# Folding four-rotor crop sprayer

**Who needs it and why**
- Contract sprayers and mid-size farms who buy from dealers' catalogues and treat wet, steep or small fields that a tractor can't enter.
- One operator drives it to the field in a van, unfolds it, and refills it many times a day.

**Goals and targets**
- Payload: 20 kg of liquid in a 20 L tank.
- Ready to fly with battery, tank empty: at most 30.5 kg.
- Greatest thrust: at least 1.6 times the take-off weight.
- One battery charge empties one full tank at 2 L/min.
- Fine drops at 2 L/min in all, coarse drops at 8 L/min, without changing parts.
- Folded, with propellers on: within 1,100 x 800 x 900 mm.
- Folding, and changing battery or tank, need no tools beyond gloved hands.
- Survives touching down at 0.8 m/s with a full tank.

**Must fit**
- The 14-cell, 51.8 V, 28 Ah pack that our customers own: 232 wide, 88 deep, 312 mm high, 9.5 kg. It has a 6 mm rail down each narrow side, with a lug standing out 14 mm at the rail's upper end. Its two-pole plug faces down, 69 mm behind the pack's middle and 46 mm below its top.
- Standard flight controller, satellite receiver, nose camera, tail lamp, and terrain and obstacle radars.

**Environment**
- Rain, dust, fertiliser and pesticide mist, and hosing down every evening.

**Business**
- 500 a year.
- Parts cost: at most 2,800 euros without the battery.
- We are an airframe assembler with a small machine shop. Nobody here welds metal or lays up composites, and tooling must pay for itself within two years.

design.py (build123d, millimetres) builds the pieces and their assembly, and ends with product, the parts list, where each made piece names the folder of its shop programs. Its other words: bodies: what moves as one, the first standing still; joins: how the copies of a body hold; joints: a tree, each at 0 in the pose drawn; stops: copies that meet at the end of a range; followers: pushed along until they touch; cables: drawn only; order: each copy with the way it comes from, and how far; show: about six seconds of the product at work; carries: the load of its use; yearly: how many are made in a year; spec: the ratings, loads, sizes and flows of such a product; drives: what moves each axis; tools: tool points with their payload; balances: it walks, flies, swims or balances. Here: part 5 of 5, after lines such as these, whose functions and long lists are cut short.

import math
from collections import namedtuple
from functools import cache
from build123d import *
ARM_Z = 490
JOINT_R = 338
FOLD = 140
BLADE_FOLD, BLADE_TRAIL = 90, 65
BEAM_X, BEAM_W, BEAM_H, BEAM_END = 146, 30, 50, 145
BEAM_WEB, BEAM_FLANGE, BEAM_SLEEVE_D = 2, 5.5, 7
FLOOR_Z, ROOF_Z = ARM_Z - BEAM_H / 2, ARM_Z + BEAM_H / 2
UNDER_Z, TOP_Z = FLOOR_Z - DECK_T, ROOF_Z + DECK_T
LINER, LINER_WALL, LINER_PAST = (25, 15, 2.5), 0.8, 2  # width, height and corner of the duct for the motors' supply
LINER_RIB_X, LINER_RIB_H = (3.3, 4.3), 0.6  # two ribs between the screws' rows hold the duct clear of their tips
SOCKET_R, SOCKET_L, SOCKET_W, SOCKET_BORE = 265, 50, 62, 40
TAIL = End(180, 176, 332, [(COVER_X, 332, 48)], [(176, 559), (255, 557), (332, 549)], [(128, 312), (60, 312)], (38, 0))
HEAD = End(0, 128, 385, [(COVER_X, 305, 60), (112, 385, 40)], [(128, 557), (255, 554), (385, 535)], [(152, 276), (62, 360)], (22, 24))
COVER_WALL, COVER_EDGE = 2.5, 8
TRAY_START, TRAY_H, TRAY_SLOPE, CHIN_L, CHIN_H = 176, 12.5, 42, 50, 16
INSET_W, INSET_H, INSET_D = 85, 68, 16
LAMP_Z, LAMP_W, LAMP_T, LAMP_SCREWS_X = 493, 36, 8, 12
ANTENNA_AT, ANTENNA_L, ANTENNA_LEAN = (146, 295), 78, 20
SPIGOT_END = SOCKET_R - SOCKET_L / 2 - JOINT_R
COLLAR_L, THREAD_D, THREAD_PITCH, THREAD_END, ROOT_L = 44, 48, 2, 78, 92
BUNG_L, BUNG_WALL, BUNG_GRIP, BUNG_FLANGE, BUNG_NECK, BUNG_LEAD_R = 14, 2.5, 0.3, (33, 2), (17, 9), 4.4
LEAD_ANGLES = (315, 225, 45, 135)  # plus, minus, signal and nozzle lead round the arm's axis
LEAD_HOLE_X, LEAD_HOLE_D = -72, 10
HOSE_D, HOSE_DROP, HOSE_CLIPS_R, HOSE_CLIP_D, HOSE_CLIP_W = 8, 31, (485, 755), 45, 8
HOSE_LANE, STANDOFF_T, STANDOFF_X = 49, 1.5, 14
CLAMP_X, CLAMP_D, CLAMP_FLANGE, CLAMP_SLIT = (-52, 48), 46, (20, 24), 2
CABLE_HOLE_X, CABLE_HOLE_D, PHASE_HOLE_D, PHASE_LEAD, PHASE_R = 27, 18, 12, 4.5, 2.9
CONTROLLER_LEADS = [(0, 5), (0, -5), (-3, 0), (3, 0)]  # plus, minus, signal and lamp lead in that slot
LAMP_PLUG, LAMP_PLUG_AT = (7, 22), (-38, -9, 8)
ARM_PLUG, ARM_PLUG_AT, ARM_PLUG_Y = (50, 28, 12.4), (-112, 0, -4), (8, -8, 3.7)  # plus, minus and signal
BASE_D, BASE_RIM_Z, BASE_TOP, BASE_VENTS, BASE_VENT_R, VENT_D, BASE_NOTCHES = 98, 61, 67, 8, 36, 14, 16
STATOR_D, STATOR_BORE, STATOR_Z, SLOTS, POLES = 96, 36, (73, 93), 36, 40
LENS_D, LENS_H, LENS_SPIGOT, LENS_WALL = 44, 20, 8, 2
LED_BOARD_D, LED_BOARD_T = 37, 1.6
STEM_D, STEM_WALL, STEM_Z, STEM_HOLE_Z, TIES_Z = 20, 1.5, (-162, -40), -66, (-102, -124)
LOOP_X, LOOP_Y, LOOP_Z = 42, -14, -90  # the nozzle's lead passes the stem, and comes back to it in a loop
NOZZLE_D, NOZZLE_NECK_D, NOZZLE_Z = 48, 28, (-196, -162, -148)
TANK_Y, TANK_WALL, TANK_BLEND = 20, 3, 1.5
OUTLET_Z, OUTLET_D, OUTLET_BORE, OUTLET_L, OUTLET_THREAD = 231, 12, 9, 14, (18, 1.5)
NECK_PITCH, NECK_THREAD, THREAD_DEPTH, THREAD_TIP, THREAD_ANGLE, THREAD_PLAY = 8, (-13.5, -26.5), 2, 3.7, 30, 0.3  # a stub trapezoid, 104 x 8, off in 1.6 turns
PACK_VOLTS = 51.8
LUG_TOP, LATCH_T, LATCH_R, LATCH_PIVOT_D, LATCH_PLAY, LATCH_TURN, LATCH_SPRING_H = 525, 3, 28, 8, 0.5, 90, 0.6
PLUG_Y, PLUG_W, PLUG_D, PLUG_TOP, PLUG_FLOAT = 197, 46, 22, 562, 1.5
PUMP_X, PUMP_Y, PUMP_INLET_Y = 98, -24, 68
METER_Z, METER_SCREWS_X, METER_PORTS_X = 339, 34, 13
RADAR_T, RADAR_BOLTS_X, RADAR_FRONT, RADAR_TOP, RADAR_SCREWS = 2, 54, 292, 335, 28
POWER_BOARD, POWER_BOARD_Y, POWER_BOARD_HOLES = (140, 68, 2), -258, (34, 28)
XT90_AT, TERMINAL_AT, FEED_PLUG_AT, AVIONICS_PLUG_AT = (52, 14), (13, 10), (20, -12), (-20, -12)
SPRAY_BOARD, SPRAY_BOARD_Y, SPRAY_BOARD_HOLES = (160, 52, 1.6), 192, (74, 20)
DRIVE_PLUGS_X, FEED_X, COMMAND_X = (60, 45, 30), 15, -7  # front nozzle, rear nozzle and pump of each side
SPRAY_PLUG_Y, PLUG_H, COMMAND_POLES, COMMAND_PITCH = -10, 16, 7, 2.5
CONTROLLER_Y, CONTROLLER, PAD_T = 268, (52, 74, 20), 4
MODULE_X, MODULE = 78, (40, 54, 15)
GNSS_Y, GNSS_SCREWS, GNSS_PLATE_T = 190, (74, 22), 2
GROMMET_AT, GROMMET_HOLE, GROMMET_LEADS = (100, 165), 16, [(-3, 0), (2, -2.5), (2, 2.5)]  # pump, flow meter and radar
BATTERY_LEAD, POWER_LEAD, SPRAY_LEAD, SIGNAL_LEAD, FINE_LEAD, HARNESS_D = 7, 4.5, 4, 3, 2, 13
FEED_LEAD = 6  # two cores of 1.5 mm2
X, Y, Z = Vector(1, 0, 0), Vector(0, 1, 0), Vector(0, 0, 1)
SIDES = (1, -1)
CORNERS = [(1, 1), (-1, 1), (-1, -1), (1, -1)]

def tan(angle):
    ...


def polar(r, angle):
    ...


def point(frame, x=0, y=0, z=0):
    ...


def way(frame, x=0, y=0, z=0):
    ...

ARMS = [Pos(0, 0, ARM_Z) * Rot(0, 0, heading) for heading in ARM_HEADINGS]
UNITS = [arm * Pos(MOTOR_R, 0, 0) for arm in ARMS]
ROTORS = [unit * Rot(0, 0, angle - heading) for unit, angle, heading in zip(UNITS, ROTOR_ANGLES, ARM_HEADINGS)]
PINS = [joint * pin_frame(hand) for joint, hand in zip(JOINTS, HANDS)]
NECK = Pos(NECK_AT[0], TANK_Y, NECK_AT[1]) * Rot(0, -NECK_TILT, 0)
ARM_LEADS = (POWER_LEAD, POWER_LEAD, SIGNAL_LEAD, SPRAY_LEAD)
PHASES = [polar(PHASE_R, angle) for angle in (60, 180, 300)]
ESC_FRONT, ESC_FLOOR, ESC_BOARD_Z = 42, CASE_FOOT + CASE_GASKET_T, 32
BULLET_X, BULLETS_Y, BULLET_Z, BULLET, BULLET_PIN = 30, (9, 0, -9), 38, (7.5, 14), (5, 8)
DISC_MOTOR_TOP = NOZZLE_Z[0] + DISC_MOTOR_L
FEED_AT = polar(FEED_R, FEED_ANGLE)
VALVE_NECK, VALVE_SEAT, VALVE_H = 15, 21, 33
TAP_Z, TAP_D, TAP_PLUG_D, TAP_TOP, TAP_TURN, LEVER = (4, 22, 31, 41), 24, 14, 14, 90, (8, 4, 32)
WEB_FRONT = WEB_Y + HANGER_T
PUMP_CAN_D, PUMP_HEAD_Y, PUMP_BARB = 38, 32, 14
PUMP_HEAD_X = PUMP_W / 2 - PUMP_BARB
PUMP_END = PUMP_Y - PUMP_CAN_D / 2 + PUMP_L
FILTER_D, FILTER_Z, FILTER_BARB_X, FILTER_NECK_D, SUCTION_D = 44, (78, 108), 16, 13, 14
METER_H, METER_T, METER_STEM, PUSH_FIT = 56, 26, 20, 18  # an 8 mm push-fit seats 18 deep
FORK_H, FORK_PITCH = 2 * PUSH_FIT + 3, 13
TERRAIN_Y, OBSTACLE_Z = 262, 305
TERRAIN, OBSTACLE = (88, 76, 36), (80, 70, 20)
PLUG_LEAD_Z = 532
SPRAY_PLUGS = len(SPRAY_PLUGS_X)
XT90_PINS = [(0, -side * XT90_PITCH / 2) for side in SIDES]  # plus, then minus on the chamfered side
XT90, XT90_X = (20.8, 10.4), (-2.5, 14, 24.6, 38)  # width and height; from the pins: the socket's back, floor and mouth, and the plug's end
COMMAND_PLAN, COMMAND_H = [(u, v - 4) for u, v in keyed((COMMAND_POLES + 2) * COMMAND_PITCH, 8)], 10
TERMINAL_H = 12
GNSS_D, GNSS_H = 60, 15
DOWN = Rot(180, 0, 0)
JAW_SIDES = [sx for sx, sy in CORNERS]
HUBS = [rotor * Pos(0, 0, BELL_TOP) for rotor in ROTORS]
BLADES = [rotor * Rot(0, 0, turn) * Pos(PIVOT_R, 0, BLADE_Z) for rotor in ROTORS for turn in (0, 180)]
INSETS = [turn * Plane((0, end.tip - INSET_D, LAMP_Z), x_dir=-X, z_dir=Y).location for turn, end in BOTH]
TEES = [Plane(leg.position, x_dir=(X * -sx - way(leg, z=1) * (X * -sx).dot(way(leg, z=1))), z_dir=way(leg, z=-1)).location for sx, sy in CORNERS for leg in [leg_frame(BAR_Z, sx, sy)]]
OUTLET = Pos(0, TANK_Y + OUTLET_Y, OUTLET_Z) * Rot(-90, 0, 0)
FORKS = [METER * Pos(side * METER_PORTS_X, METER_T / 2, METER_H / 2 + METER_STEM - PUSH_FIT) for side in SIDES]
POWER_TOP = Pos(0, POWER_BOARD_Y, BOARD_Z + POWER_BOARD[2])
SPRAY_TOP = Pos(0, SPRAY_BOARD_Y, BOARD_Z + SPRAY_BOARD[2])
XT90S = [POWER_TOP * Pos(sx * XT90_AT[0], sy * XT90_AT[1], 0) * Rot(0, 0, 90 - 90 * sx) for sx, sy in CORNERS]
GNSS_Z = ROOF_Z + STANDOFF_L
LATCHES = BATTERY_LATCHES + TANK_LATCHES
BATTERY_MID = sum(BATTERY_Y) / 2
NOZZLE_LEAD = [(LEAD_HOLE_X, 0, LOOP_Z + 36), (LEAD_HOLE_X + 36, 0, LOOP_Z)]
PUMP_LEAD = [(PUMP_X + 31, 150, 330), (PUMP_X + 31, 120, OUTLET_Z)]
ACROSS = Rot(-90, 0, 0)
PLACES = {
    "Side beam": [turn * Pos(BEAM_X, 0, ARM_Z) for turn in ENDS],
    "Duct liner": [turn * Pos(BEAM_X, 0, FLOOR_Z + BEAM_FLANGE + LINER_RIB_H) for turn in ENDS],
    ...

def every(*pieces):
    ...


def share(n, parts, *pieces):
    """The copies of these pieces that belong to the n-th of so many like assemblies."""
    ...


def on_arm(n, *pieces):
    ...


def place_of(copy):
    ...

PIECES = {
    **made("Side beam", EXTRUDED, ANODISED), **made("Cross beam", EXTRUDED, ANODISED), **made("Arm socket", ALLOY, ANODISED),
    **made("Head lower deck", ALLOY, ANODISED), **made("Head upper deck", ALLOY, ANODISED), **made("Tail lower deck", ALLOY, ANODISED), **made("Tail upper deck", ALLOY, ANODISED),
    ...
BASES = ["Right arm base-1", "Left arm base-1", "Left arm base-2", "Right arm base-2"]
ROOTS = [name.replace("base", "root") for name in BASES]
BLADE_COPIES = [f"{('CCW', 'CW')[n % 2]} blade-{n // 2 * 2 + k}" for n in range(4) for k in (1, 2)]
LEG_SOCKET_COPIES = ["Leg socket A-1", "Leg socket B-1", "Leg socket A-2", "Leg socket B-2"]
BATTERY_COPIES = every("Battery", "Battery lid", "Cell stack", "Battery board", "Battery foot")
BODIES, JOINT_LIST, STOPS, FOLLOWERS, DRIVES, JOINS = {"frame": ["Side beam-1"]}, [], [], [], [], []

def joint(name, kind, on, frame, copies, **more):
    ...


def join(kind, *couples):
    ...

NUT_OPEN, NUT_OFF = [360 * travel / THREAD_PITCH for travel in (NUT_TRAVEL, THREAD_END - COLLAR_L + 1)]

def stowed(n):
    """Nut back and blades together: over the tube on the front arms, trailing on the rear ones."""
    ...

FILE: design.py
for n in range(4):
    arm, k = f"arm {n + 1}", n + 1
    first = {**stowed(3 - n), f"arm {4 - n}": FOLD} if n < 2 else {}  # the rear arms fold first
    holder = [f"Clip jaw-{4 - n}", f"Arm tube-{k}"] if n < 2 else [f"Folding nut-{k}", BASES[n]]
    joint(arm, "hinge", "frame", PINS[n], [ROOTS[n], *on_arm(
        n, "Hinge bush", "Hinge spring", "Friction washer", "Nut ring", "Arm tube", "Arm plug", "Tube pin", "Hose clip", "Tube clamp", "Pinch screw", "Clocking screw", "Lead grommet",
        "Housing floor", "Housing gasket", "Lamp plug", "Controller housing", "Phase grommet", "Phase plug", "Housing screw", "Speed controller", "Controller screw",
        "Motor base", "Motor screw", "Stator", "Winding", "Bearing outer", "Bearing spring", "Lamp lens", "Lamp board", "Nozzle hanger", "Hanger screw", "Stem top screw",
        "Nozzle stem", "Nozzle housing", "Stem foot screw", "Drip valve", "Hose tie", "Tube grommet", "Disc motor", "Nozzle shroud", "Shroud screw"), f"Line plug-{k}"],
        range=[0, FOLD], after={**first, **stowed(n)}, holds_by=holder)
    joint(f"nut {k}", "screw", arm, PLACES["Folding nut"][n], [f"Folding nut-{k}"], range=[0, NUT_OFF], pitch=THREAD_PITCH, comes_out=True, holds_by=[f"Nut ring-{k}", f"Folding nut-{k}"])
    joint(f"rotor {k}", "hinge", arm, ROTORS[n] * Pos(0, 0, STATOR_Z[0]) * (DOWN if n % 2 else Pos()), on_arm(
        n, "Magnet yoke", "Bell cap", "Bell ring", "Bell shim", "Rotor shaft", "Shaft washer", "Shaft screw", "Bearing inner", "Inner spacer",
        "Propeller hub", "Hub plate", "Hub screw", "Blade bush", "Blade washer", "Blade spring", "Blade screw"))
    for b, letter in enumerate("ab"):
        blade = BLADE_COPIES[2 * n + b]
        joint(f"blade {k}{letter}", "hinge", f"rotor {k}", BLADES[2 * n + b], [blade], range=[-BLADE_FOLD, BLADE_FOLD], holds_by=[f"Blade washer-{4 * n + 2 * b + 1}", blade])
        STOPS += [{"joint": f"blade {k}{letter}", "at": side * BLADE_FOLD, "between": [blade, f"Propeller hub-{k}"]} for side in SIDES]
    joint(f"disc {k}", "hinge", arm, UNITS[n] * Pos(0, 0, NOZZLE_Z[0]), on_arm(n, "Disc rotor", "Spray disc", "Disc washer", "Disc screw"))
    STOPS += [{"joint": arm, "at": 0, "between": [ROOTS[n], BASES[n]]}, {"joint": arm, "at": FOLD, "between": [f"Arm tube-{k}", f"Clip jaw-{4 - n}"]}]
    # A 96 x 20 stator in the propeller's wash bears 6 N m without end; it is rated at 5.5, which is 58 A
    DRIVES += [{"joint": f"rotor {k}", "by": [f"Stator-{k}", f"Magnet yoke-{k}"], "rated": 5.5, "peak": 11, "speed": 4200 * 6, "brake": False},
               {"joint": f"disc {k}", "by": [f"Disc motor-{k}", f"Disc rotor-{k}"], "rated": 0.035, "peak": 0.07, "speed": 16000 * 6, "brake": False}]
    tube, cap, base = on_arm(n, "Arm tube"), on_arm(n, "Bell cap"), on_arm(n, "Motor base")
    join("glue", (tube, [ROOTS[n]]), (on_arm(n, "Stator") + on_arm(n, "Bearing outer")[1:], base), (on_arm(n, "Magnet yoke"), cap + on_arm(n, "Bell ring")),
         (on_arm(n, "Lamp lens"), on_arm(n, "Lamp board", "Tube clamp")), (on_arm(n, "Disc motor"), on_arm(n, "Nozzle housing")))
    join("press", (on_arm(n, "Hinge bush", "Tube pin"), [ROOTS[n]]), (on_arm(n, "Hose clip"), tube), (on_arm(n, "Rotor shaft"), cap))
    join("press", (on_arm(n, "Lead grommet"), on_arm(n, "Housing floor", "Tube clamp")), (on_arm(n, "Harness bung"), [BASES[n]]))
    join("glue", (on_arm(n, "Housing gasket"), on_arm(n, "Housing floor")))
    join("snap", (on_arm(n, "Phase grommet"), on_arm(n, "Controller housing")), *[([a], [b]) for a, b in zip(on_arm(n, "Tube grommet"), tube + on_arm(n, "Nozzle stem"))])
    join("clamp", (on_arm(n, "Tube clamp"), tube))
    join("tie", (on_arm(n, "Hose tie"), on_arm(n, "Nozzle stem")), (on_arm(n, "Harness tie"), on_arm(n, "Harness bung")))
    join("press", (on_arm(n, "Socket dowel"), on_arm(n, "Arm socket")))
    join("glue", (on_arm(n, "Corner seal", "Skirt seal"), [("Head", "Tail")[n // 2] + " lower deck-1"]))
    join("solder", (on_arm(n, "XT90 socket"), ["Power board-1"]))
    join("press", (on_arm(n, "XT90 plug"), on_arm(n, "XT90 socket")), (on_arm(n, "Phase plug"), on_arm(n, "Speed controller")))  # plugs are held by their sprung contacts, and pull out by hand

for n, side in enumerate(("right", "left")):
    k = n + 1
    joint(f"{side} pump", "hinge", "frame", PLACES["Pump rotor"][n], [f"Pump rotor-{k}"])
    DRIVES += [{"joint": f"{side} pump", "by": [f"Pump-{k}", f"Pump rotor-{k}"], "rated": 0.13, "peak": 0.26, "speed": 3500 * 6, "brake": False}]
    end = ("Head", "Tail")[n]
    lower = [end + " lower deck-1"]
    join("press", (share(n, 2, "Deck nut M3", "Mount nut", "Deck nut M5", "Board standoff"), lower))
    join("press", (share(n, 2, "Beam dowel"), [f"Side beam-{k}"]), (share(n, 2, "Cover insert"), [end + " cover-1"]))
    join("glue", ([end + " gasket-1", *every(("Beam seal", "Well seal")[n])], lower), ([end + " top gasket-1"], [end + " upper deck-1"]), ([f"Tank pad-{k}", f"Duct liner-{k}"], [f"Side beam-{k}"]))
    join("glue", ([f"Inset seal-{k}"], [f"Inset-{k}"]))
    join("press", *[([nut], [strap]) for nut, strap in zip(share(n, 2, "Stay nut"), 2 * every(end + " stay"))])
    join("snap", (share(n, 2, "Blind grommet"), lower))

for k, (name, latch) in enumerate(zip(("right latch", "left latch", "right tank latch", "left tank latch"), every("Battery latch", "Tank latch")), 1):
    ball, pin = f"Plunger ball-{k}", f"Stop pin-{k}"
    joint(name, "hinge", "frame", place_of(latch), [latch], range=[0, LATCH_TURN], holds_by=[ball, latch])
    joint(name + " detent", "slide", "frame", place_of(ball), [ball], range=[-1, 0])
    STOPS += [{"joint": name, "at": turn, "between": [latch, pin]} for turn in (0, LATCH_TURN)]
    FOLLOWERS += [{"joint": name + " detent", "between": [ball, latch], "toward": 1}]
    join("press", ([pin, f"Plunger case-{k}"], [f"Latch post-{k}"]))
joint("valve", "hinge", "frame", place_of("Valve plug-1") * ACROSS, ["Valve plug-1"], range=[0, TAP_TURN], holds_by=["Tank valve-1", "Valve plug-1"])
STOPS += [{"joint": "valve", "at": turn, "between": ["Valve plug-1", "Tank valve-1"]} for turn in (0, TAP_TURN)]
joint("battery", "slide", "frame", Pos(0, BATTERY_MID, ARM_Z), BATTERY_COPIES, range=[0, 240], comes_out=True, after={"right latch": LATCH_TURN, "left latch": LATCH_TURN}, holds_by="hand")
STOPS += [{"joint": "battery", "at": 0, "between": ["Battery-1", "Battery guide-1"]}]
joint("cap", "screw", "frame", NECK, every("Filler cap", "Cap seal", "Vent"), range=[0, 360 * (NECK_THREAD[0] - NECK_THREAD[1]) / NECK_PITCH], pitch=NECK_PITCH, comes_out=True)
join("press", (every("Plate standoff"), ["Head upper deck-1"]), (every("Meter nut"), ["Pump bracket-1"]))
join("press", (every("Y fitting"), ["Flow meter-1"]))  # push-fit collets, which let go by hand
join("press", *[([a], [b]) for a, b in zip(every("XT30 plug", "Command plug"), every("XT30 socket", "Command socket"))])  # plugs
join("solder", (every("XT30 socket")[:SPRAY_PLUGS] + every("Command socket"), ["Spray board-1"]), (every("XT30 socket")[SPRAY_PLUGS:] + every("Terminal"), ["Power board-1"]))
join("glue", (every("Bay vent", "Damping pad", "Step down module", "Radio receiver"), ["Head lower deck-1"]), (["Flight controller-1"], ["Damping pad-1"]), (["Satellite receiver-1"], ["Receiver plate-1"]))  # mounting tape
join("snap", (["Vent-1"], ["Filler cap-1"]), (every("Grommet", "Antenna grommet"), ["Head lower deck-1"]), (every("Socket bush"), ["Battery socket-1"]))
join("glue", (["Socket seal-1"], ["Tail cover-1"]))
join("press", (["Cap seal-1"], ["Filler cap-1"]))
join("glue", (every("Battery lid", "Cell stack", "Battery foot"), ["Battery-1"]), (["Battery board-1"], ["Cell stack-1"]))
join("weld", (["Tank outlet-1", "Filler neck-1"], ["Tank-1"]))  # spin-welded
join("rests", (["Tank-1"], every("Tank pad")), (["Strainer-1"], ["Filler neck-1"]))  # the tank between its four posts and under its two latches


# ================================================================ order of assembly
def put(names, direction=None, travel=60):
    names = [names] if isinstance(names, str) else names
    return [{"put": names, **({"from": [round(v, 5) for v in direction], "travel": travel} if direction else {})}]


def along(names, travel=30, sign=1):
    """Screws, nuts and the like come in along their own axes; those that point the same way go in one step."""
    ways = {}
    for name in names:
        ways.setdefault(tuple(round(v, 5) + 0 for v in way(place_of(name), z=sign)), []).append(name)
    return [step for direction, some in ways.items() for step in put(some, direction, travel)]


def group(name, steps, direction=None, travel=60):
    return [{"group": name, "steps": steps}, *put("@" + name, direction, travel)]


def gear_side(n):
    corners = [k for k, (sx, sy) in enumerate(CORNERS) if sx == SIDES[n]]
    steps = put(f"Gear frame-{n + 1}")
    for k in corners:
        steps += along(on_arm(k, "Foot shell")) + along(on_arm(k, "Foot nut")) + along(on_arm(k, "Foot bolt"), 40)
        steps += along([LEG_SOCKET_COPIES[k]], 70, -1) + along(on_arm(k, "Leg bolt"), 45) + along(on_arm(k, "Leg nut"), 12)
    return steps


def power_unit(n):
    def one(*pieces):
        return on_arm(n, *pieces)

    out, (low_outer, top_outer), (low_inner, top_inner) = way(ARMS[n], x=1), one("Bearing outer"), one("Bearing inner")
    bell = put(one("Bell cap")) + put(one("Rotor shaft"), Z) + put(one("Bell shim"), -Z) + put(one("Magnet yoke"), -Z) + put(one("Bell ring"), -Z)
    steps = put(one("Motor base")) + put([top_outer, top_inner], -Z) + put(one("Inner spacer"), -Z) + put([low_outer, low_inner], -Z) + put(one("Stator", "Winding"), Z)
    steps += group(f"bell {n + 1}", bell, Z) + put(one("Shaft washer"), -Z) + put(one("Shaft screw"), -Z) + put(one("Bearing spring"), -Z)
    steps += put(one("Controller housing"), -Z) + put(one("Motor screw"), -Z)
    # The phase plugs, on the motor's leads, go into the controller while it hangs under the housing
    steps += put(one("Phase grommet"), -Z) + group(f"controller {n + 1}", put(one("Speed controller")) + put(one("Phase plug"), -out, 10), -Z, 30) + put(one("Controller screw"), Z, 12)
    # The controller's plugs pass the slots in floor and clamp, and the slit grommet goes round their leads
    steps += group(f"floor {n + 1}", put(one("Housing floor")) + put(one("Housing gasket"), Z) + put(one("Lead grommet"), Z), -Z)
    steps += put(one("Tube clamp"), -Z) + put(one("Housing screw"), -Z)
    return steps + group(f"lamp {n + 1}", put(one("Lamp lens")) + put(one("Lamp board"), -out, 20), out, 30)


def nozzle(n):
    def one(*pieces):
        return on_arm(n, *pieces)

    steps = put(one("Nozzle housing")) + put(one("Disc motor", "Disc rotor"), -Z) + put(one("Nozzle shroud"), -Z) + put(one("Shroud screw"), -Z) + put(one("Spray disc"), -Z)
    return steps + put(one("Disc washer"), -Z) + put(one("Disc screw"), -Z) + put(one("Drip valve"), Z) + put(one("Nozzle stem"), Z) + along(one("Stem foot screw")) + put(one("Hose tie"), Z, 90)


def propeller(n):
    washers = on_arm(n, "Blade washer")
    steps = put(on_arm(n, "Propeller hub")) + put(on_arm(n, "Blade bush"), Z) + put(washers[1::2], Z) + put(BLADE_COPIES[2 * n:2 * n + 2], Z) + put(washers[0::2], Z)
    return steps + put(on_arm(n, "Blade spring"), Z) + put(on_arm(n, "Hub plate"), Z) + put(on_arm(n, "Blade screw"), Z)


def dowels(face):
    """Pressed in through a deck that is already screwed on: 1 from above, -1 from below."""
    return along([pin for pin in every("Beam dowel", "Socket dowel") if way(place_of(pin), z=face).Z > 0], 12)


def bare_arm(n):
    """Root and tube in their base. The harness goes in from the tube's end, board plugs first, and gets its bung while the bay is open from above."""
    out = way(ARMS[n], x=1)
    root = put(ROOTS[n]) + along(on_arm(n, "Hinge bush")) + along(on_arm(n, "Hinge spring", "Friction washer"), 10) + [{"put": on_arm(n, "Nut ring"), "in_place": "opened"}]
    root += put(on_arm(n, "Arm tube"), out) + along(on_arm(n, "Tube pin"))
    steps = group(f"bare arm {n + 1}", root, way(PINS[n], x=1), 70) + along(on_arm(n, "Hinge screw"), 70) + along(on_arm(n, "Hinge washer")) + along(on_arm(n, "Hinge nut"))
    steps += put(on_arm(n, "Folding nut"), out, 620) + put(on_arm(n, "Hose clip"), out, 500)
    steps += put(on_arm(n, "Arm plug"), out, 180) + put(on_arm(n, "XT90 plug"), way(XT90S[n], x=1), 14)
    return steps + group(f"bung {n + 1}", put(on_arm(n, "Harness bung")) + along(on_arm(n, "Harness tie"), 10), -out, BUNG_L)


def turn_latch(n):
    """A battery latch comes from above; a tank latch slides in under its beam, and then gets its pin."""
    def one(*pieces):
        return share(n, len(LATCHES), *pieces)

    steps = put(one("Latch post")) + along(one("Plunger case", "Plunger ball"), 10) + along([every("Battery latch", "Tank latch")[n]], 10)
    steps = group(f"latch {n + 1}", steps, Z if n < 2 else way(LATCHES[n], x=1), 40)
    return steps + [step for piece in ("Stop pin", "Latch spring", "Latch washer") for step in along(one(piece))] + along([every("Latch screw", "Tank latch screw")[n]])


def assembly_order():
    """Decks, beams and sockets come as a marked set from the fixture in which their dowel holes were reamed."""
    order = put("Head lower deck-1") + put(every("Side beam"), Z) + put(every("Duct liner"), Y, 300) + put("Tail lower deck-1", -Z)
    for n in range(4):
        jaw = put(f"Clip bracket-{n + 1}") + along(on_arm(n, "Clip jaw"), 30, JAW_SIDES[n]) + along(on_arm(n, "Jaw bush")) + along(on_arm(n, "Jaw bolt")) + along(on_arm(n, "Jaw nut"))
        order += group(f"clip {n + 1}", jaw, X * CORNERS[n][0])
    order += along(every("Beam sleeve"), 40) + put("Battery guide-1", -X) + put("Battery guide-2", X) + along(every("Clip bolt", "Guide bolt"), 60) + along(every("Clip nut"), 12)
    order += along(every("Deck nut M3", "Deck nut M5", "Mount nut"), 15) + put(every("Board standoff"), -Z, 20) + put(every("Cross beam", "Tank post"), Z)
    order += put(every("Arm socket"), Z) + along(every("Lower deck screw")) + dowels(-1)
    for n in range(4):
        order += put(BASES[n], way(ARMS[n], x=1), 70) + put(on_arm(n, "Skirt seal"), way(PLACES["Skirt seal"][n], x=1), 20)
    order += put(every("Hose standoff"), -Z) + along(every("Spigot screw")[1::2])
    for n, (board, plugs) in enumerate((("Spray board", slice(SPRAY_PLUGS)), ("Power board", slice(SPRAY_PLUGS, None)))):
        sockets = every("XT30 socket")[plugs] + (every("XT90 socket", "Terminal") if n else every("Command socket"))
        order += group(board.lower(), put(board + "-1") + put(sockets, Z, 20), Z)
    order += put(every("Board washer"), Z) + put(every("Board screw"), Z) + [step for n in range(4) for step in bare_arm(n)]
    order += put(every("Beam seal", "Well seal", "Corner seal"), Z) + put(every("Grommet", "Antenna grommet"), Z, 20)
    order += put(every("Bay vent", "Damping pad", "Step down module", "Radio receiver"), Z) + put("Flight controller-1", Z) + put(every("Head gasket", "Tail gasket"), Z)
    for n, lamp in enumerate(("Camera-1", "Tail lamp-1")):
        out = way(INSETS[n], z=1)
        order += group(f"inset {n + 1}", put(f"Lamp mount-{n + 1}") + put(f"Inset-{n + 1}", out) + put(f"Inset seal-{n + 1}", Z, 70) + put(lamp, out) + along(share(n, 2, "Lamp screw")), Z)
    order += put(every("Mount screw"), Z, 70)
    for k, strap in enumerate(every("Head stay", "Tail stay")):
        order += group(f"stay {k + 1}", put(strap) + along(share(k // 2, 2, "Stay nut")[k % 2::2], 10), Z)
    order += group("head bridge", put("Head upper deck-1") + put(every("Plate standoff"), -Z), Z) + put("Tail upper deck-1", Z)
    order += along(every("Upper deck screw", "Beam screw", "Post screw", "Stay screw") + every("Spigot screw")[0::2]) + dowels(1)
    order += put(every("Head top gasket", "Tail top gasket", "Tank pad"), Z)
    order += group("floating socket", put("Battery socket-1") + put(every("Socket bush"), Z, 10) + put(every("Socket spacer"), Z, 10), Z) + put(every("Socket screw"), Z)
    for n in range(2):
        order += group(("right gear", "left gear")[n], gear_side(n), -Z)
    order += along(every("Leg sleeve"), 8) + along(every("Leg screw"), 16)
    for n in (0, 2):
        inward = way(TEES[n], y=1)
        order += put([f"Tee shell A-{n + 1}", f"Tee shell B-{n + 2}"], inward, 25) + put(f"Crossbar-{n // 2 + 1}", -inward) + put([f"Tee shell B-{n + 1}", f"Tee shell A-{n + 2}"], -inward, 25)
    order += along(every("Tee screw", "Crossbar bolt"), 40) + along(every("Tee nut", "Crossbar nut"), 12)
    radars = put("Radar bracket-1") + along(every("Terrain radar", "Obstacle radar")) + along(every("Radar screw"))
    order += group("radars", radars, -Z, 90) + along(every("Radar sleeve")) + along(every("Radar bolt")) + along(every("Radar nut"))
    pumps = put("Pump bracket-1") + along(every("Meter nut")) + put(every("Pump", "Pump rotor"), -Z) + along(every("Pump screw")) + put("Flow meter-1", Y) + along(every("Meter screw")) + put(every("Y fitting"), Z, 22)
    pumps += put(every("Pressure clamp"), Y, 14)
    order += group("pump module", pumps, -Z, 30) + along(every("Bracket screw"), 14) + along(every("Line plug")[4:], 10)
    for n in range(4):
        out = way(ARMS[n], x=1)
        order += put(on_arm(n, "Lamp plug"), out, 100)
        order += group(f"power unit {n + 1}", power_unit(n), out, 110) + along(on_arm(n, "Clocking screw")) + along(on_arm(n, "Pinch screw")) + put(on_arm(n, "Nozzle hanger"), -Z) + put(on_arm(n, "Hanger screw"), -Z)
        order += group(f"nozzle {n + 1}", nozzle(n), -Z, 40) + along(on_arm(n, "Stem top screw")) + along(on_arm(n, "Tube grommet"), 10) + along([f"Line plug-{n + 1}"], 8, -1)
    order += put(every("XT30 plug", "Command plug"), Z) + put("Receiver plate-1", Z) + put(every("Plate screw"), Z) + put("Satellite receiver-1", Z)
    for n, cover_copy in enumerate(every("Head cover", "Tail cover")):
        order += group(f"cover {n + 1}", put(cover_copy) + put(share(n, 2, "Cover insert"), -Z) + put(share(n, 2, "Cover pillar"), -Z), Z, 120)
    order += put(every("Cover screw"), -Z, 80) + along(every("Pillar screw", "Blind grommet"), 15) + put("Socket seal-1", Z, 30)
    order += group("head belly", put("Head tray-1") + put(every("Antenna"), -Z) + put(every("Antenna nut"), Z), -Z, 20) + put("Tail tray-1", -Z, 20) + put(every("Tray screw"), -Z)
    order += group("tank", put("Tank-1") + along(["Filler neck-1"]) + put("Tank outlet-1", Y) + put(every("Tank valve", "Valve plug"), Y), Z, 480) + along(["Strainer-1"], 90)
    order += put(every("Filter tee", "Union nut"), Y, 20) + [step for clamp, side in zip(every("Suction clamp"), (-Y, -Y, -X, X)) for step in put(clamp, side, 14)]
    cap, on_neck = group("cap", put("Filler cap-1") + along(["Cap seal-1"], 40, -1) + along(["Vent-1"]), way(NECK, z=1), 40)
    order += [cap, {**on_neck, "lead": NECK_PITCH, "at": list(NECK.position)}]
    for n in range(4):
        order += group(f"propeller {n + 1}", propeller(n), Z, 20) + put(on_arm(n, "Hub screw"), Z, 40)
    pack = put("Battery-1") + put(every("Battery foot"), -Z) + put("Cell stack-1", Z, 280) + put("Battery board-1", Z) + put("Battery lid-1", Z)
    order += group("battery pack", pack, Z, 340)
    return order + [step for n in range(len(LATCHES)) for step in turn_latch(n)]


BEND_RATIO = 3.2
COIL_X, COIL_R, COIL_PITCH, COIL_TURNS = 130, 18, 64, 4  # 170 mm of slack in each tube: folding draws out 83, and unplugging a power unit 148
BUNDLE_R, BUNDLE_X = 3.2, (-48, 105)  # the four leads cross the folding joint in a braided sleeve, which is stiff enough to push them back


def on(body, frame, *spots):
    return [(body, point(frame, *spot)) for spot in spots]


def fixed(side, *spots):
    """Corners on the frame, given for the right side."""
    return [("frame", Vector(side * x, y, z)) for x, y, z in spots]


def cable(d, finish, corners, slack=False):
    """Straight runs between corners, with bends of the least radius, or as wide as the runs allow if it is slack."""
    spots = [at for _, at in corners]
    runs = [b - a for a, b in zip(spots, spots[1:])]
    stations = [(corners[0][0], spots[0], runs[0])]
    for (body, at), before, after in zip(corners[1:], runs, runs[1:]):
        turn = before.get_angle(after)
        reach = max(BEND_RATIO * d * tan(turn / 2), 0.45 * min(before.length, after.length) if slack else 2)
        stations += [(body, at - before.normalized() * reach, before), (body, at + after.normalized() * reach, after)] if turn > 0.1 else [(body, at, after)]
    stations.append((corners[-1][0], spots[-1], runs[-1]))
    return {"d": d, "finish": finish, "through": [[body, [round(v, 2) for v in at], [round(v, 4) for v in heading.normalized()]] for body, at, heading in stations]}


PLUS, MINUS, SHEATH, HOSE = "red rubber", "black rubber", "black rubber", "#e4e2da plastic"
HIGH_Z, LINER_Z = ARM_Z + 14, FLOOR_Z + BEAM_FLANGE + LINER_RIB_H + LINER_WALL  # the lanes over and under the clip bolts in the side beams
PLUGS_Y, PLUGS_Z = SPRAY_BOARD_Y + SPRAY_PLUG_Y, SPRAY_TOP.position.Z + PLUG_H
PORT_X, PORT_Z = CONTROLLER[0] / 2 - 1, FLOOR_Z + PAD_T + 12
MODULE_PORT_X, MODULE_PORT_Z = MODULE_X - MODULE[0] / 2 + 1, FLOOR_Z + 9
METER_Y = WEB_FRONT + METER_T / 2


def plugged(d, corners, before):
    """A lead in two lengths, which meet in a line plug halfway along the run after that corner."""
    (body, start), (_, end) = corners[before:][:2]
    plug = [(body, (start + end) / 2)]
    return [cable(d, SHEATH, corners[:before + 1] + plug), cable(d, SHEATH, plug + corners[before + 1:])]


def along_joint(n, y=0, z=0):
    return on("frame", ARMS[n], *[(JOINT_R + x, y, z) for x in (BUNDLE_X[0], -12)]) + on(f"arm {n + 1}", ARMS[n], *[(JOINT_R + x, y, z) for x in (12, BUNDLE_X[1])])


def through_bung(n, phase):
    return on("frame", ARMS[n], *[(JOINT_R + SPIGOT_END + x, *polar(BUNG_LEAD_R, phase)) for x in (-BUNG_NECK[1] - 8, BUNG_L)])


def through_joint(n, phase):
    """Through the bung in the arm base, and through the sleeve to the end of a loose coil in the tube."""
    last = 4 * COIL_TURNS
    coil = [(JOINT_R + COIL_X + COIL_PITCH * k / 4, *polar(COIL_R if 0 < k < last else COIL_R / 2, phase + 90 * k)) for k in range(last + 1)]
    return through_bung(n, phase) + along_joint(n, *polar(BUNDLE_R, phase)) + on(f"arm {n + 1}", ARMS[n], *coil)


def to_controller(finish, run, n, pole):
    """Plus, minus or signal, in two lengths that meet in the arm plug."""
    (x, _, z), y, d, (u, v) = ARM_PLUG_AT, ARM_PLUG_Y[pole], ARM_LEADS[pole], CONTROLLER_LEADS[pole]
    before = (x - ARM_PLUG[0] / 2 - 8, y, z)
    tail = [(x, y, z), (LEAD_HOLE_X + 10, y, z), (CABLE_HOLE_X + u, v, z), (CABLE_HOLE_X + u, v, ESC_FLOOR)]
    return [cable(d, finish, run + through_joint(n, LEAD_ANGLES[pole]) + on(f"arm {n + 1}", UNITS[n], before, (x, y, z))), cable(d, finish, on(f"arm {n + 1}", UNITS[n], *tail))]


def to_nozzle(n):
    loop = [(-STEM_D / 2, LOOP_Y, LOOP_Z), (LOOP_X, LOOP_Y, LOOP_Z), (LOOP_X, 0, STEM_HOLE_Z), (-4, 0, STEM_HOLE_Z), (-4, 0, DISC_MOTOR_TOP)]
    drop = [(ARM_PLUG_AT[0] - ARM_PLUG[0] / 2 - 8, 0, 8), (LEAD_HOLE_X, 0, 8), *NOZZLE_LEAD, *loop]
    return through_joint(n, LEAD_ANGLES[3]) + on(f"arm {n + 1}", UNITS[n], *drop)


def from_port(side, k, z=HIGH_Z):
    """Out of the k-th socket in the flight controller's side, then aft and outward behind the modules."""
    y, x, across = CONTROLLER_Y - 24 + 6 * k, PORT_X + 11 + 3.5 * k, 222 + 3.5 * k
    return fixed(side, (PORT_X, y, PORT_Z), (x, y, PORT_Z), (x + 8, across, z), (108 + 4 * k, across, z))


def from_plug(side, x, y=0, z=HIGH_Z):
    return fixed(side, (x, PLUGS_Y + y, PLUGS_Z), (x, PLUGS_Y + y, z))


def aft(side, x, z=HIGH_Z, end=5):
    return fixed(side, (x, BEAM_END + 10, z), (x, -BEAM_END - end, z))


def down(side, lead):
    x, y = [a + b for a, b in zip(GROMMET_AT, GROMMET_LEADS[lead])]
    return fixed(side, (x, y, ARM_Z - 4), (x, y, UNDER_Z - 24))


def under_arm(n):
    z, (first, last), (x, y) = -HOSE_DROP, HOSE_CLIPS_R, FEED_AT
    corners = on("frame", ARMS[n], (SOCKET_R - 15, 0, -HOSE_LANE), (SOCKET_R + 55, 0, -HOSE_LANE))
    corners += on(f"arm {n + 1}", ARMS[n], (JOINT_R + 80, 0, z - 12), (first - 20, 0, z), (first + 20, 0, z), ((first + last) / 2, 0, z - 22), (last - 20, 0, z), (last + 20, 0, z))
    return corners + on(f"arm {n + 1}", UNITS[n], (-84, 14, z - 16), (x, y, LOOP_Z + 18), (x, y, NOZZLE_Z[1] + VALVE_SEAT))


def side_harness(side):
    front, rear = (0, 3) if side > 0 else (1, 2)
    (front_nozzle, rear_nozzle, pump), lane_x = DRIVE_PLUGS_X, BEAM_X - 6
    found = [cable(HARNESS_D, SHEATH, along_joint(n)) for n in (front, rear)]
    for pole, finish in enumerate((PLUS, MINUS)):
        z, x0, z0 = LINER_Z + (pole + 0.5) * POWER_LEAD, XT90_AT[0] + XT90_X[-1], POWER_TOP.position.Z + XT90[1] / 2
        near, far = [POWER_BOARD_Y + step * XT90_AT[1] + side * XT90_PINS[pole][1] for step in SIDES]
        to_front = fixed(side, (x0, near, z0), (lane_x, near, z), (lane_x, BEAM_END + 3, z))
        _, mouth = through_bung(rear, LEAD_ANGLES[pole])[0]
        to_rear = fixed(side, (x0, far, z0), *[(abs(mouth.X) - 20.5, y, mouth.Z) for y in (far, mouth.Y)])
        found += to_controller(finish, to_front, front, pole) + to_controller(finish, to_rear, rear, pole)
    found += [
        *to_controller(SHEATH, from_port(side, 0, ARM_Z + 3.5) + fixed(side, (116, 158, ARM_Z + 3.5)), front, 2),
        *to_controller(SHEATH, from_port(side, 3) + aft(side, 145, end=2), rear, 2),
        *plugged(SPRAY_LEAD, from_plug(side, front_nozzle, -6, HIGH_Z + 2) + fixed(side, (118, 154, ARM_Z + 8)) + to_nozzle(front), -7),
        *plugged(SPRAY_LEAD, from_plug(side, rear_nozzle, 0, HIGH_Z + 5) + fixed(side, (136, PLUGS_Y, HIGH_Z + 5)) + aft(side, 149, end=2) + to_nozzle(rear), -7),
        *plugged(SPRAY_LEAD, from_plug(side, pump, 6) + fixed(side, (80, 192, HIGH_Z)) + down(side, 0) + fixed(side, *PUMP_LEAD, (PUMP_LEAD[1][0], PUMP_HEAD_Y - 2, OUTLET_Z)), -3),
        cable(BATTERY_LEAD, PLUS if side > 0 else MINUS, fixed(side, *[(TERMINAL_AT[0], y, z) for y, z in (
            (-PLUG_Y - PLUG_D / 2, PLUG_LEAD_Z), (POWER_BOARD_Y + TERMINAL_AT[1], PLUG_LEAD_Z), (POWER_BOARD_Y + TERMINAL_AT[1], POWER_TOP.position.Z + TERMINAL_H))])),
        cable(SUCTION_D, HOSE, fixed(side, (FILTER_BARB_X, OUTLET.position.Y + FILTER_Z[0] - 1, OUTLET_Z), (FILTER_BARB_X, PUMP_INLET_Y, OUTLET_Z), (PUMP_X - PUMP_HEAD_X - 1, PUMP_INLET_Y, OUTLET_Z))),
        cable(HOSE_D, HOSE, fixed(side, (PUMP_X, PUMP_END + 1, OUTLET_Z), (PUMP_X, METER_Y, OUTLET_Z), (METER_PORTS_X, METER_Y, OUTLET_Z + FILTER_D - 3), (METER_PORTS_X, METER_Y, METER_Z - METER_H / 2))),
    ]
    top, (ahead, behind) = FORKS[0].position.Z + FORK_H, [METER_Y + step * FORK_PITCH / 2 for step in SIDES]
    to_front = fixed(side, (METER_PORTS_X, ahead, top), (METER_PORTS_X, ahead, 440), (90, 152, 441))
    to_rear = fixed(side, (METER_PORTS_X, behind, top), (METER_PORTS_X, behind, 438), (112, behind + 2, 428), (136, 92, 426), (136, -90, 426), (122, -178, 434))
    return found + [cable(HOSE_D, HOSE, run + under_arm(n), slack=True) for run, n in ((to_front, front), (to_rear, rear))]


def unit_harness(n):
    def inside(*spots):
        return on(f"arm {n + 1}", UNITS[n], *spots)

    phases = [cable(PHASE_LEAD, SHEATH, inside((x - BASE_VENT_R, y, STATOR_Z[0] - 4), (x - BASE_VENT_R, y, BULLET_Z - 2), (4, plug, BULLET_Z), (BULLET_X - BULLET[1] / 2, plug, BULLET_Z)))
              for (x, y), plug in zip(PHASES, BULLETS_Y)]
    (x, y, z), down_x, loop_x = LAMP_PLUG_AT, CABLE_HOLE_X + CONTROLLER_LEADS[3][0], CLAMP_X[0] - 12
    to_plug = inside((down_x, 0, ESC_FLOOR), (down_x, 0, 2), (-4, y, z), LAMP_PLUG_AT)
    to_lamp = inside(LAMP_PLUG_AT, (loop_x, y, z), (loop_x, -y, z), (20, -y + 3, z - 4), (CLAMP_X[1] - LENS_SPIGOT - LED_BOARD_T, 0, 0))
    return [*phases, cable(FINE_LEAD, SHEATH, to_plug), cable(FINE_LEAD, SHEATH, to_lamp)]


def from_tail_plug(at, x, z=HIGH_Z + 3):
    y, side = POWER_BOARD_Y + at[1], math.copysign(1, at[0])
    return fixed(side, (abs(at[0]), y, POWER_TOP.position.Z + PLUG_H), (abs(at[0]), y, z), (x, y, z), (x, -186, HIGH_Z))


def avionics_harness():
    nose, stern = HEAD.tip - INSET_D + COVER_WALL, INSET_D - TAIL.tip - COVER_WALL
    (stud_x, stud_y), stud_z, module_top = ANTENNA_AT, UNDER_Z - TRAY_H + 8, FLOOR_Z + MODULE[2]
    feed_z = HIGH_Z + 6
    tail_lamp = fixed(-1, (137, -200, ARM_Z + 7), (118, -230, ARM_Z + 7), (118, -299, ARM_Z + 7), (0, -299, LAMP_Z), (0, stern, LAMP_Z))
    battery_data = fixed(-1, (137, -200, HIGH_Z), (100, -240, HIGH_Z), (40, -246, 520), (20, -228, PLUG_LEAD_Z + 9), (20, -PLUG_Y - PLUG_D / 2, PLUG_LEAD_Z + 9))
    return [
        cable(FEED_LEAD, SHEATH, from_tail_plug(FEED_PLUG_AT, 139, feed_z) + aft(1, 139)[::-1] + fixed(1, (112, 202, HIGH_Z - 1), (40, 202, feed_z)) + from_plug(1, FEED_X, 0, feed_z)[::-1]),
        cable(SPRAY_LEAD, SHEATH, from_tail_plug(AVIONICS_PLUG_AT, 141) + aft(-1, 141)[::-1] + fixed(-1, (124, 200, HIGH_Z + 5), *[(MODULE_X, CONTROLLER_Y - 10, z) for z in (HIGH_Z + 5, module_top)])),
        cable(SIGNAL_LEAD, SHEATH, from_port(-1, 1, HIGH_Z + 4) + aft(-1, 137) + battery_data),
        cable(SIGNAL_LEAD, SHEATH, from_port(-1, 4, ARM_Z + 7) + aft(-1, 137, ARM_Z + 7) + tail_lamp),
        cable(SIGNAL_LEAD, SHEATH, fixed(1, *[(COMMAND_X, y, z) for y, z in (
            (PLUGS_Y, SPRAY_TOP.position.Z + COMMAND_H), (PLUGS_Y, HIGH_Z), (206, HIGH_Z), (218, PORT_Z + 2), (CONTROLLER_Y - CONTROLLER[1] / 2, PORT_Z + 2))])),
        *[cable(SIGNAL_LEAD, SHEATH, fixed(side, (PORT_X, CONTROLLER_Y + 16, MODULE_PORT_Z), (MODULE_PORT_X, CONTROLLER_Y + 16, MODULE_PORT_Z))) for side in SIDES],
        *[cable(SIGNAL_LEAD, SHEATH, from_port(side, port, ARM_Z - 2) + down(side, 1) + fixed(side, (70, 150, METER_Z + 16), (27, METER_Y + 4, METER_Z + 16))) for side, port in ((1, 1), (-1, 2))],
        cable(SIGNAL_LEAD, SHEATH, from_port(1, 2, ARM_Z - 2) + down(1, 2) + fixed(1, (78, 214, 238), (78, TERRAIN_Y, 238), (TERRAIN[0] / 2 - 1, TERRAIN_Y, 238))),
        cable(SIGNAL_LEAD, SHEATH, from_port(-1, 5, ARM_Z - 2) + down(-1, 2) + fixed(-1, (76, 230, 330), (76, RADAR_FRONT + 10, OBSTACLE_Z), (OBSTACLE[0] / 2 - 0.5, RADAR_FRONT + 10, OBSTACLE_Z))),
        cable(SIGNAL_LEAD, SHEATH, fixed(1, (0, GNSS_Y + GNSS_D / 2, GNSS_Z + 6), (0, CONTROLLER_Y - 12, GNSS_Z + 6), (0, CONTROLLER_Y - 12, FLOOR_Z + PAD_T + CONTROLLER[2]))),
        cable(SIGNAL_LEAD, SHEATH, fixed(1, (0, nose, LAMP_Z), (0, 335, LAMP_Z), (MODULE_X, 320, MODULE_PORT_Z), (MODULE_X, CONTROLLER_Y + MODULE[1] / 2, MODULE_PORT_Z))),
        *[cable(FINE_LEAD, SHEATH, fixed(side, (stud_x, stud_y, stud_z), (stud_x, stud_y, HIGH_Z)) + fixed(1, *[(MODULE_X + 8 * side, stud_y - 10, z) for z in (HIGH_Z, module_top)])) for side in SIDES],
    ]


# Supply rails
#   51.8 V (44 to 58.8), battery 28 Ah, 140 A in loaded hover and 360 A for the seconds of full thrust: socket, two 6 AWG leads, power board.
#     Four speed controllers, 35 A each in hover with a full tank (13.6 kgf at 3100 rpm, 5.0 N m) and limited to 90 A, which is full thrust (25 kgf, 9.2 N m):
#     an XT90 plug, two 12 AWG leads and an arm plug each; three 12 AWG phase leads with bullet plugs to each motor (52 A in hover).
#     The front pairs lie in the side beams' liners, and every arm's leads are gripped in the bung of its base.
#     Step-down module, 0.9 A: its own 5 A fuse on the power board and its own lead through the left side beam, so that no fault of the spray system reaches it.
#     Spray board, 8.2 A rated and 16.4 A peak at 44 V: a 20 A fuse on the power board and a 2 x 1.5 mm2 lead through the right side beam. It has a 5 A fuse for each of
#     the two pumps and four nozzle motors (1.4 A, 2.7 A peak); each lead also carries that drive's own PWM command, and has a line plug near its drive.
#     All fuses are 80 V blade fuses that break 1000 A, in holders. The clamp diodes stand off 60 V and hold spikes under 97 V.
#   12 V 2.5 A and 5 V 2 A, step-down module: one lead to the flight controller, which passes them on with the signals to the
#     radio link, camera, both radars, satellite receiver, both channels of the flow meter and tail lamp.
#   12 V 0.1 A from each speed controller: the arm's lamp board, through a plug.
# Signals at the flight controller: a PWM and CAN lead for each speed controller, six PWM commands to the spray board,
# pack voltage from the power board in the step-down module's leads, data from the battery socket.
# A disc holds 16000 rpm up to 0.6 L/min, which covers the usual dose of 0.5; with more flow its driver limits the current, and the drops grow.
# Commutation is sensorless and there are no brakes. The transmitter disarms the motors; the battery's switch and plug cut every rail.
CABLES = [*side_harness(1), *side_harness(-1), *[lead for n in range(4) for lead in unit_harness(n)], *avionics_harness()]


def spraying(turns):
    return {**{f"rotor {k}": 360 * turns for k in range(1, 5)}, **{f"disc {k}": 720 * turns for k in range(1, 5)}, "right pump": 360 * turns, "left pump": 360 * turns}


FLIGHT_TURNS = 5
PARKED = {name: value + 360 * FLIGHT_TURNS * name.startswith("rotor") for n in range(4) for name, value in stowed(n).items()}

product = {
    "name": "X4-20 folding spray quadcopter",
    "yearly": 500,
    "pieces": PIECES,
    "bodies": BODIES,
    "joins": JOINS,
    "joints": JOINT_LIST,
    "stops": STOPS,
    "followers": FOLLOWERS,
    "drives": DRIVES,
    "tools": [{"on": "Tank-1", "at": [0, TANK_Y, ARM_Z], "payload_kg": 20}],  # the payload is the liquid in the tank
    "carries": [{"on": ["Tank-1"], "newtons": 200}],
    "balances": True,
    "cables": CABLES,
    "order": assembly_order(),
    "show": [
        {"move": spraying(FLIGHT_TURNS), "seconds": 3, "steady": True},
        {"move": PARKED, "seconds": 1},
        {"move": {"arm 3": FOLD, "arm 4": FOLD}, "seconds": 1},
        {"move": {"arm 1": FOLD, "arm 2": FOLD}, "seconds": 1},
        {"move": {name: PARKED[name] - BLADE_TRAIL for name in ("rotor 3", "rotor 4")}, "seconds": 0.5},
    ],
    "spec": {
        "grams": 30500,
        "volts": PACK_VOLTS,
        "loads": [{"on": "Propeller hub-1", "newtons": 260, "way": [0, 0, 1], "at": list(HUBS[0].position)}],
        "flows": [
            {"of": "water", "bar": 0.05, "in": list(point(NECK, z=-10)), "out": list(point(OUTLET, FILTER_BARB_X, 0, FILTER_Z[0] - PUMP_BARB + 2)), "open": {"valve": 0}, "shut": {"valve": TAP_TURN}, "bore": 6},
            {"of": "water", "bar": 1, "in": list(point(UNITS[0], *FEED_AT, NOZZLE_Z[1] + VALVE_SEAT - 2)), "out": list(point(UNITS[0], *FEED_AT, NOZZLE_Z[0] - 1)), "bore": 2.5},
        ],
    },
}
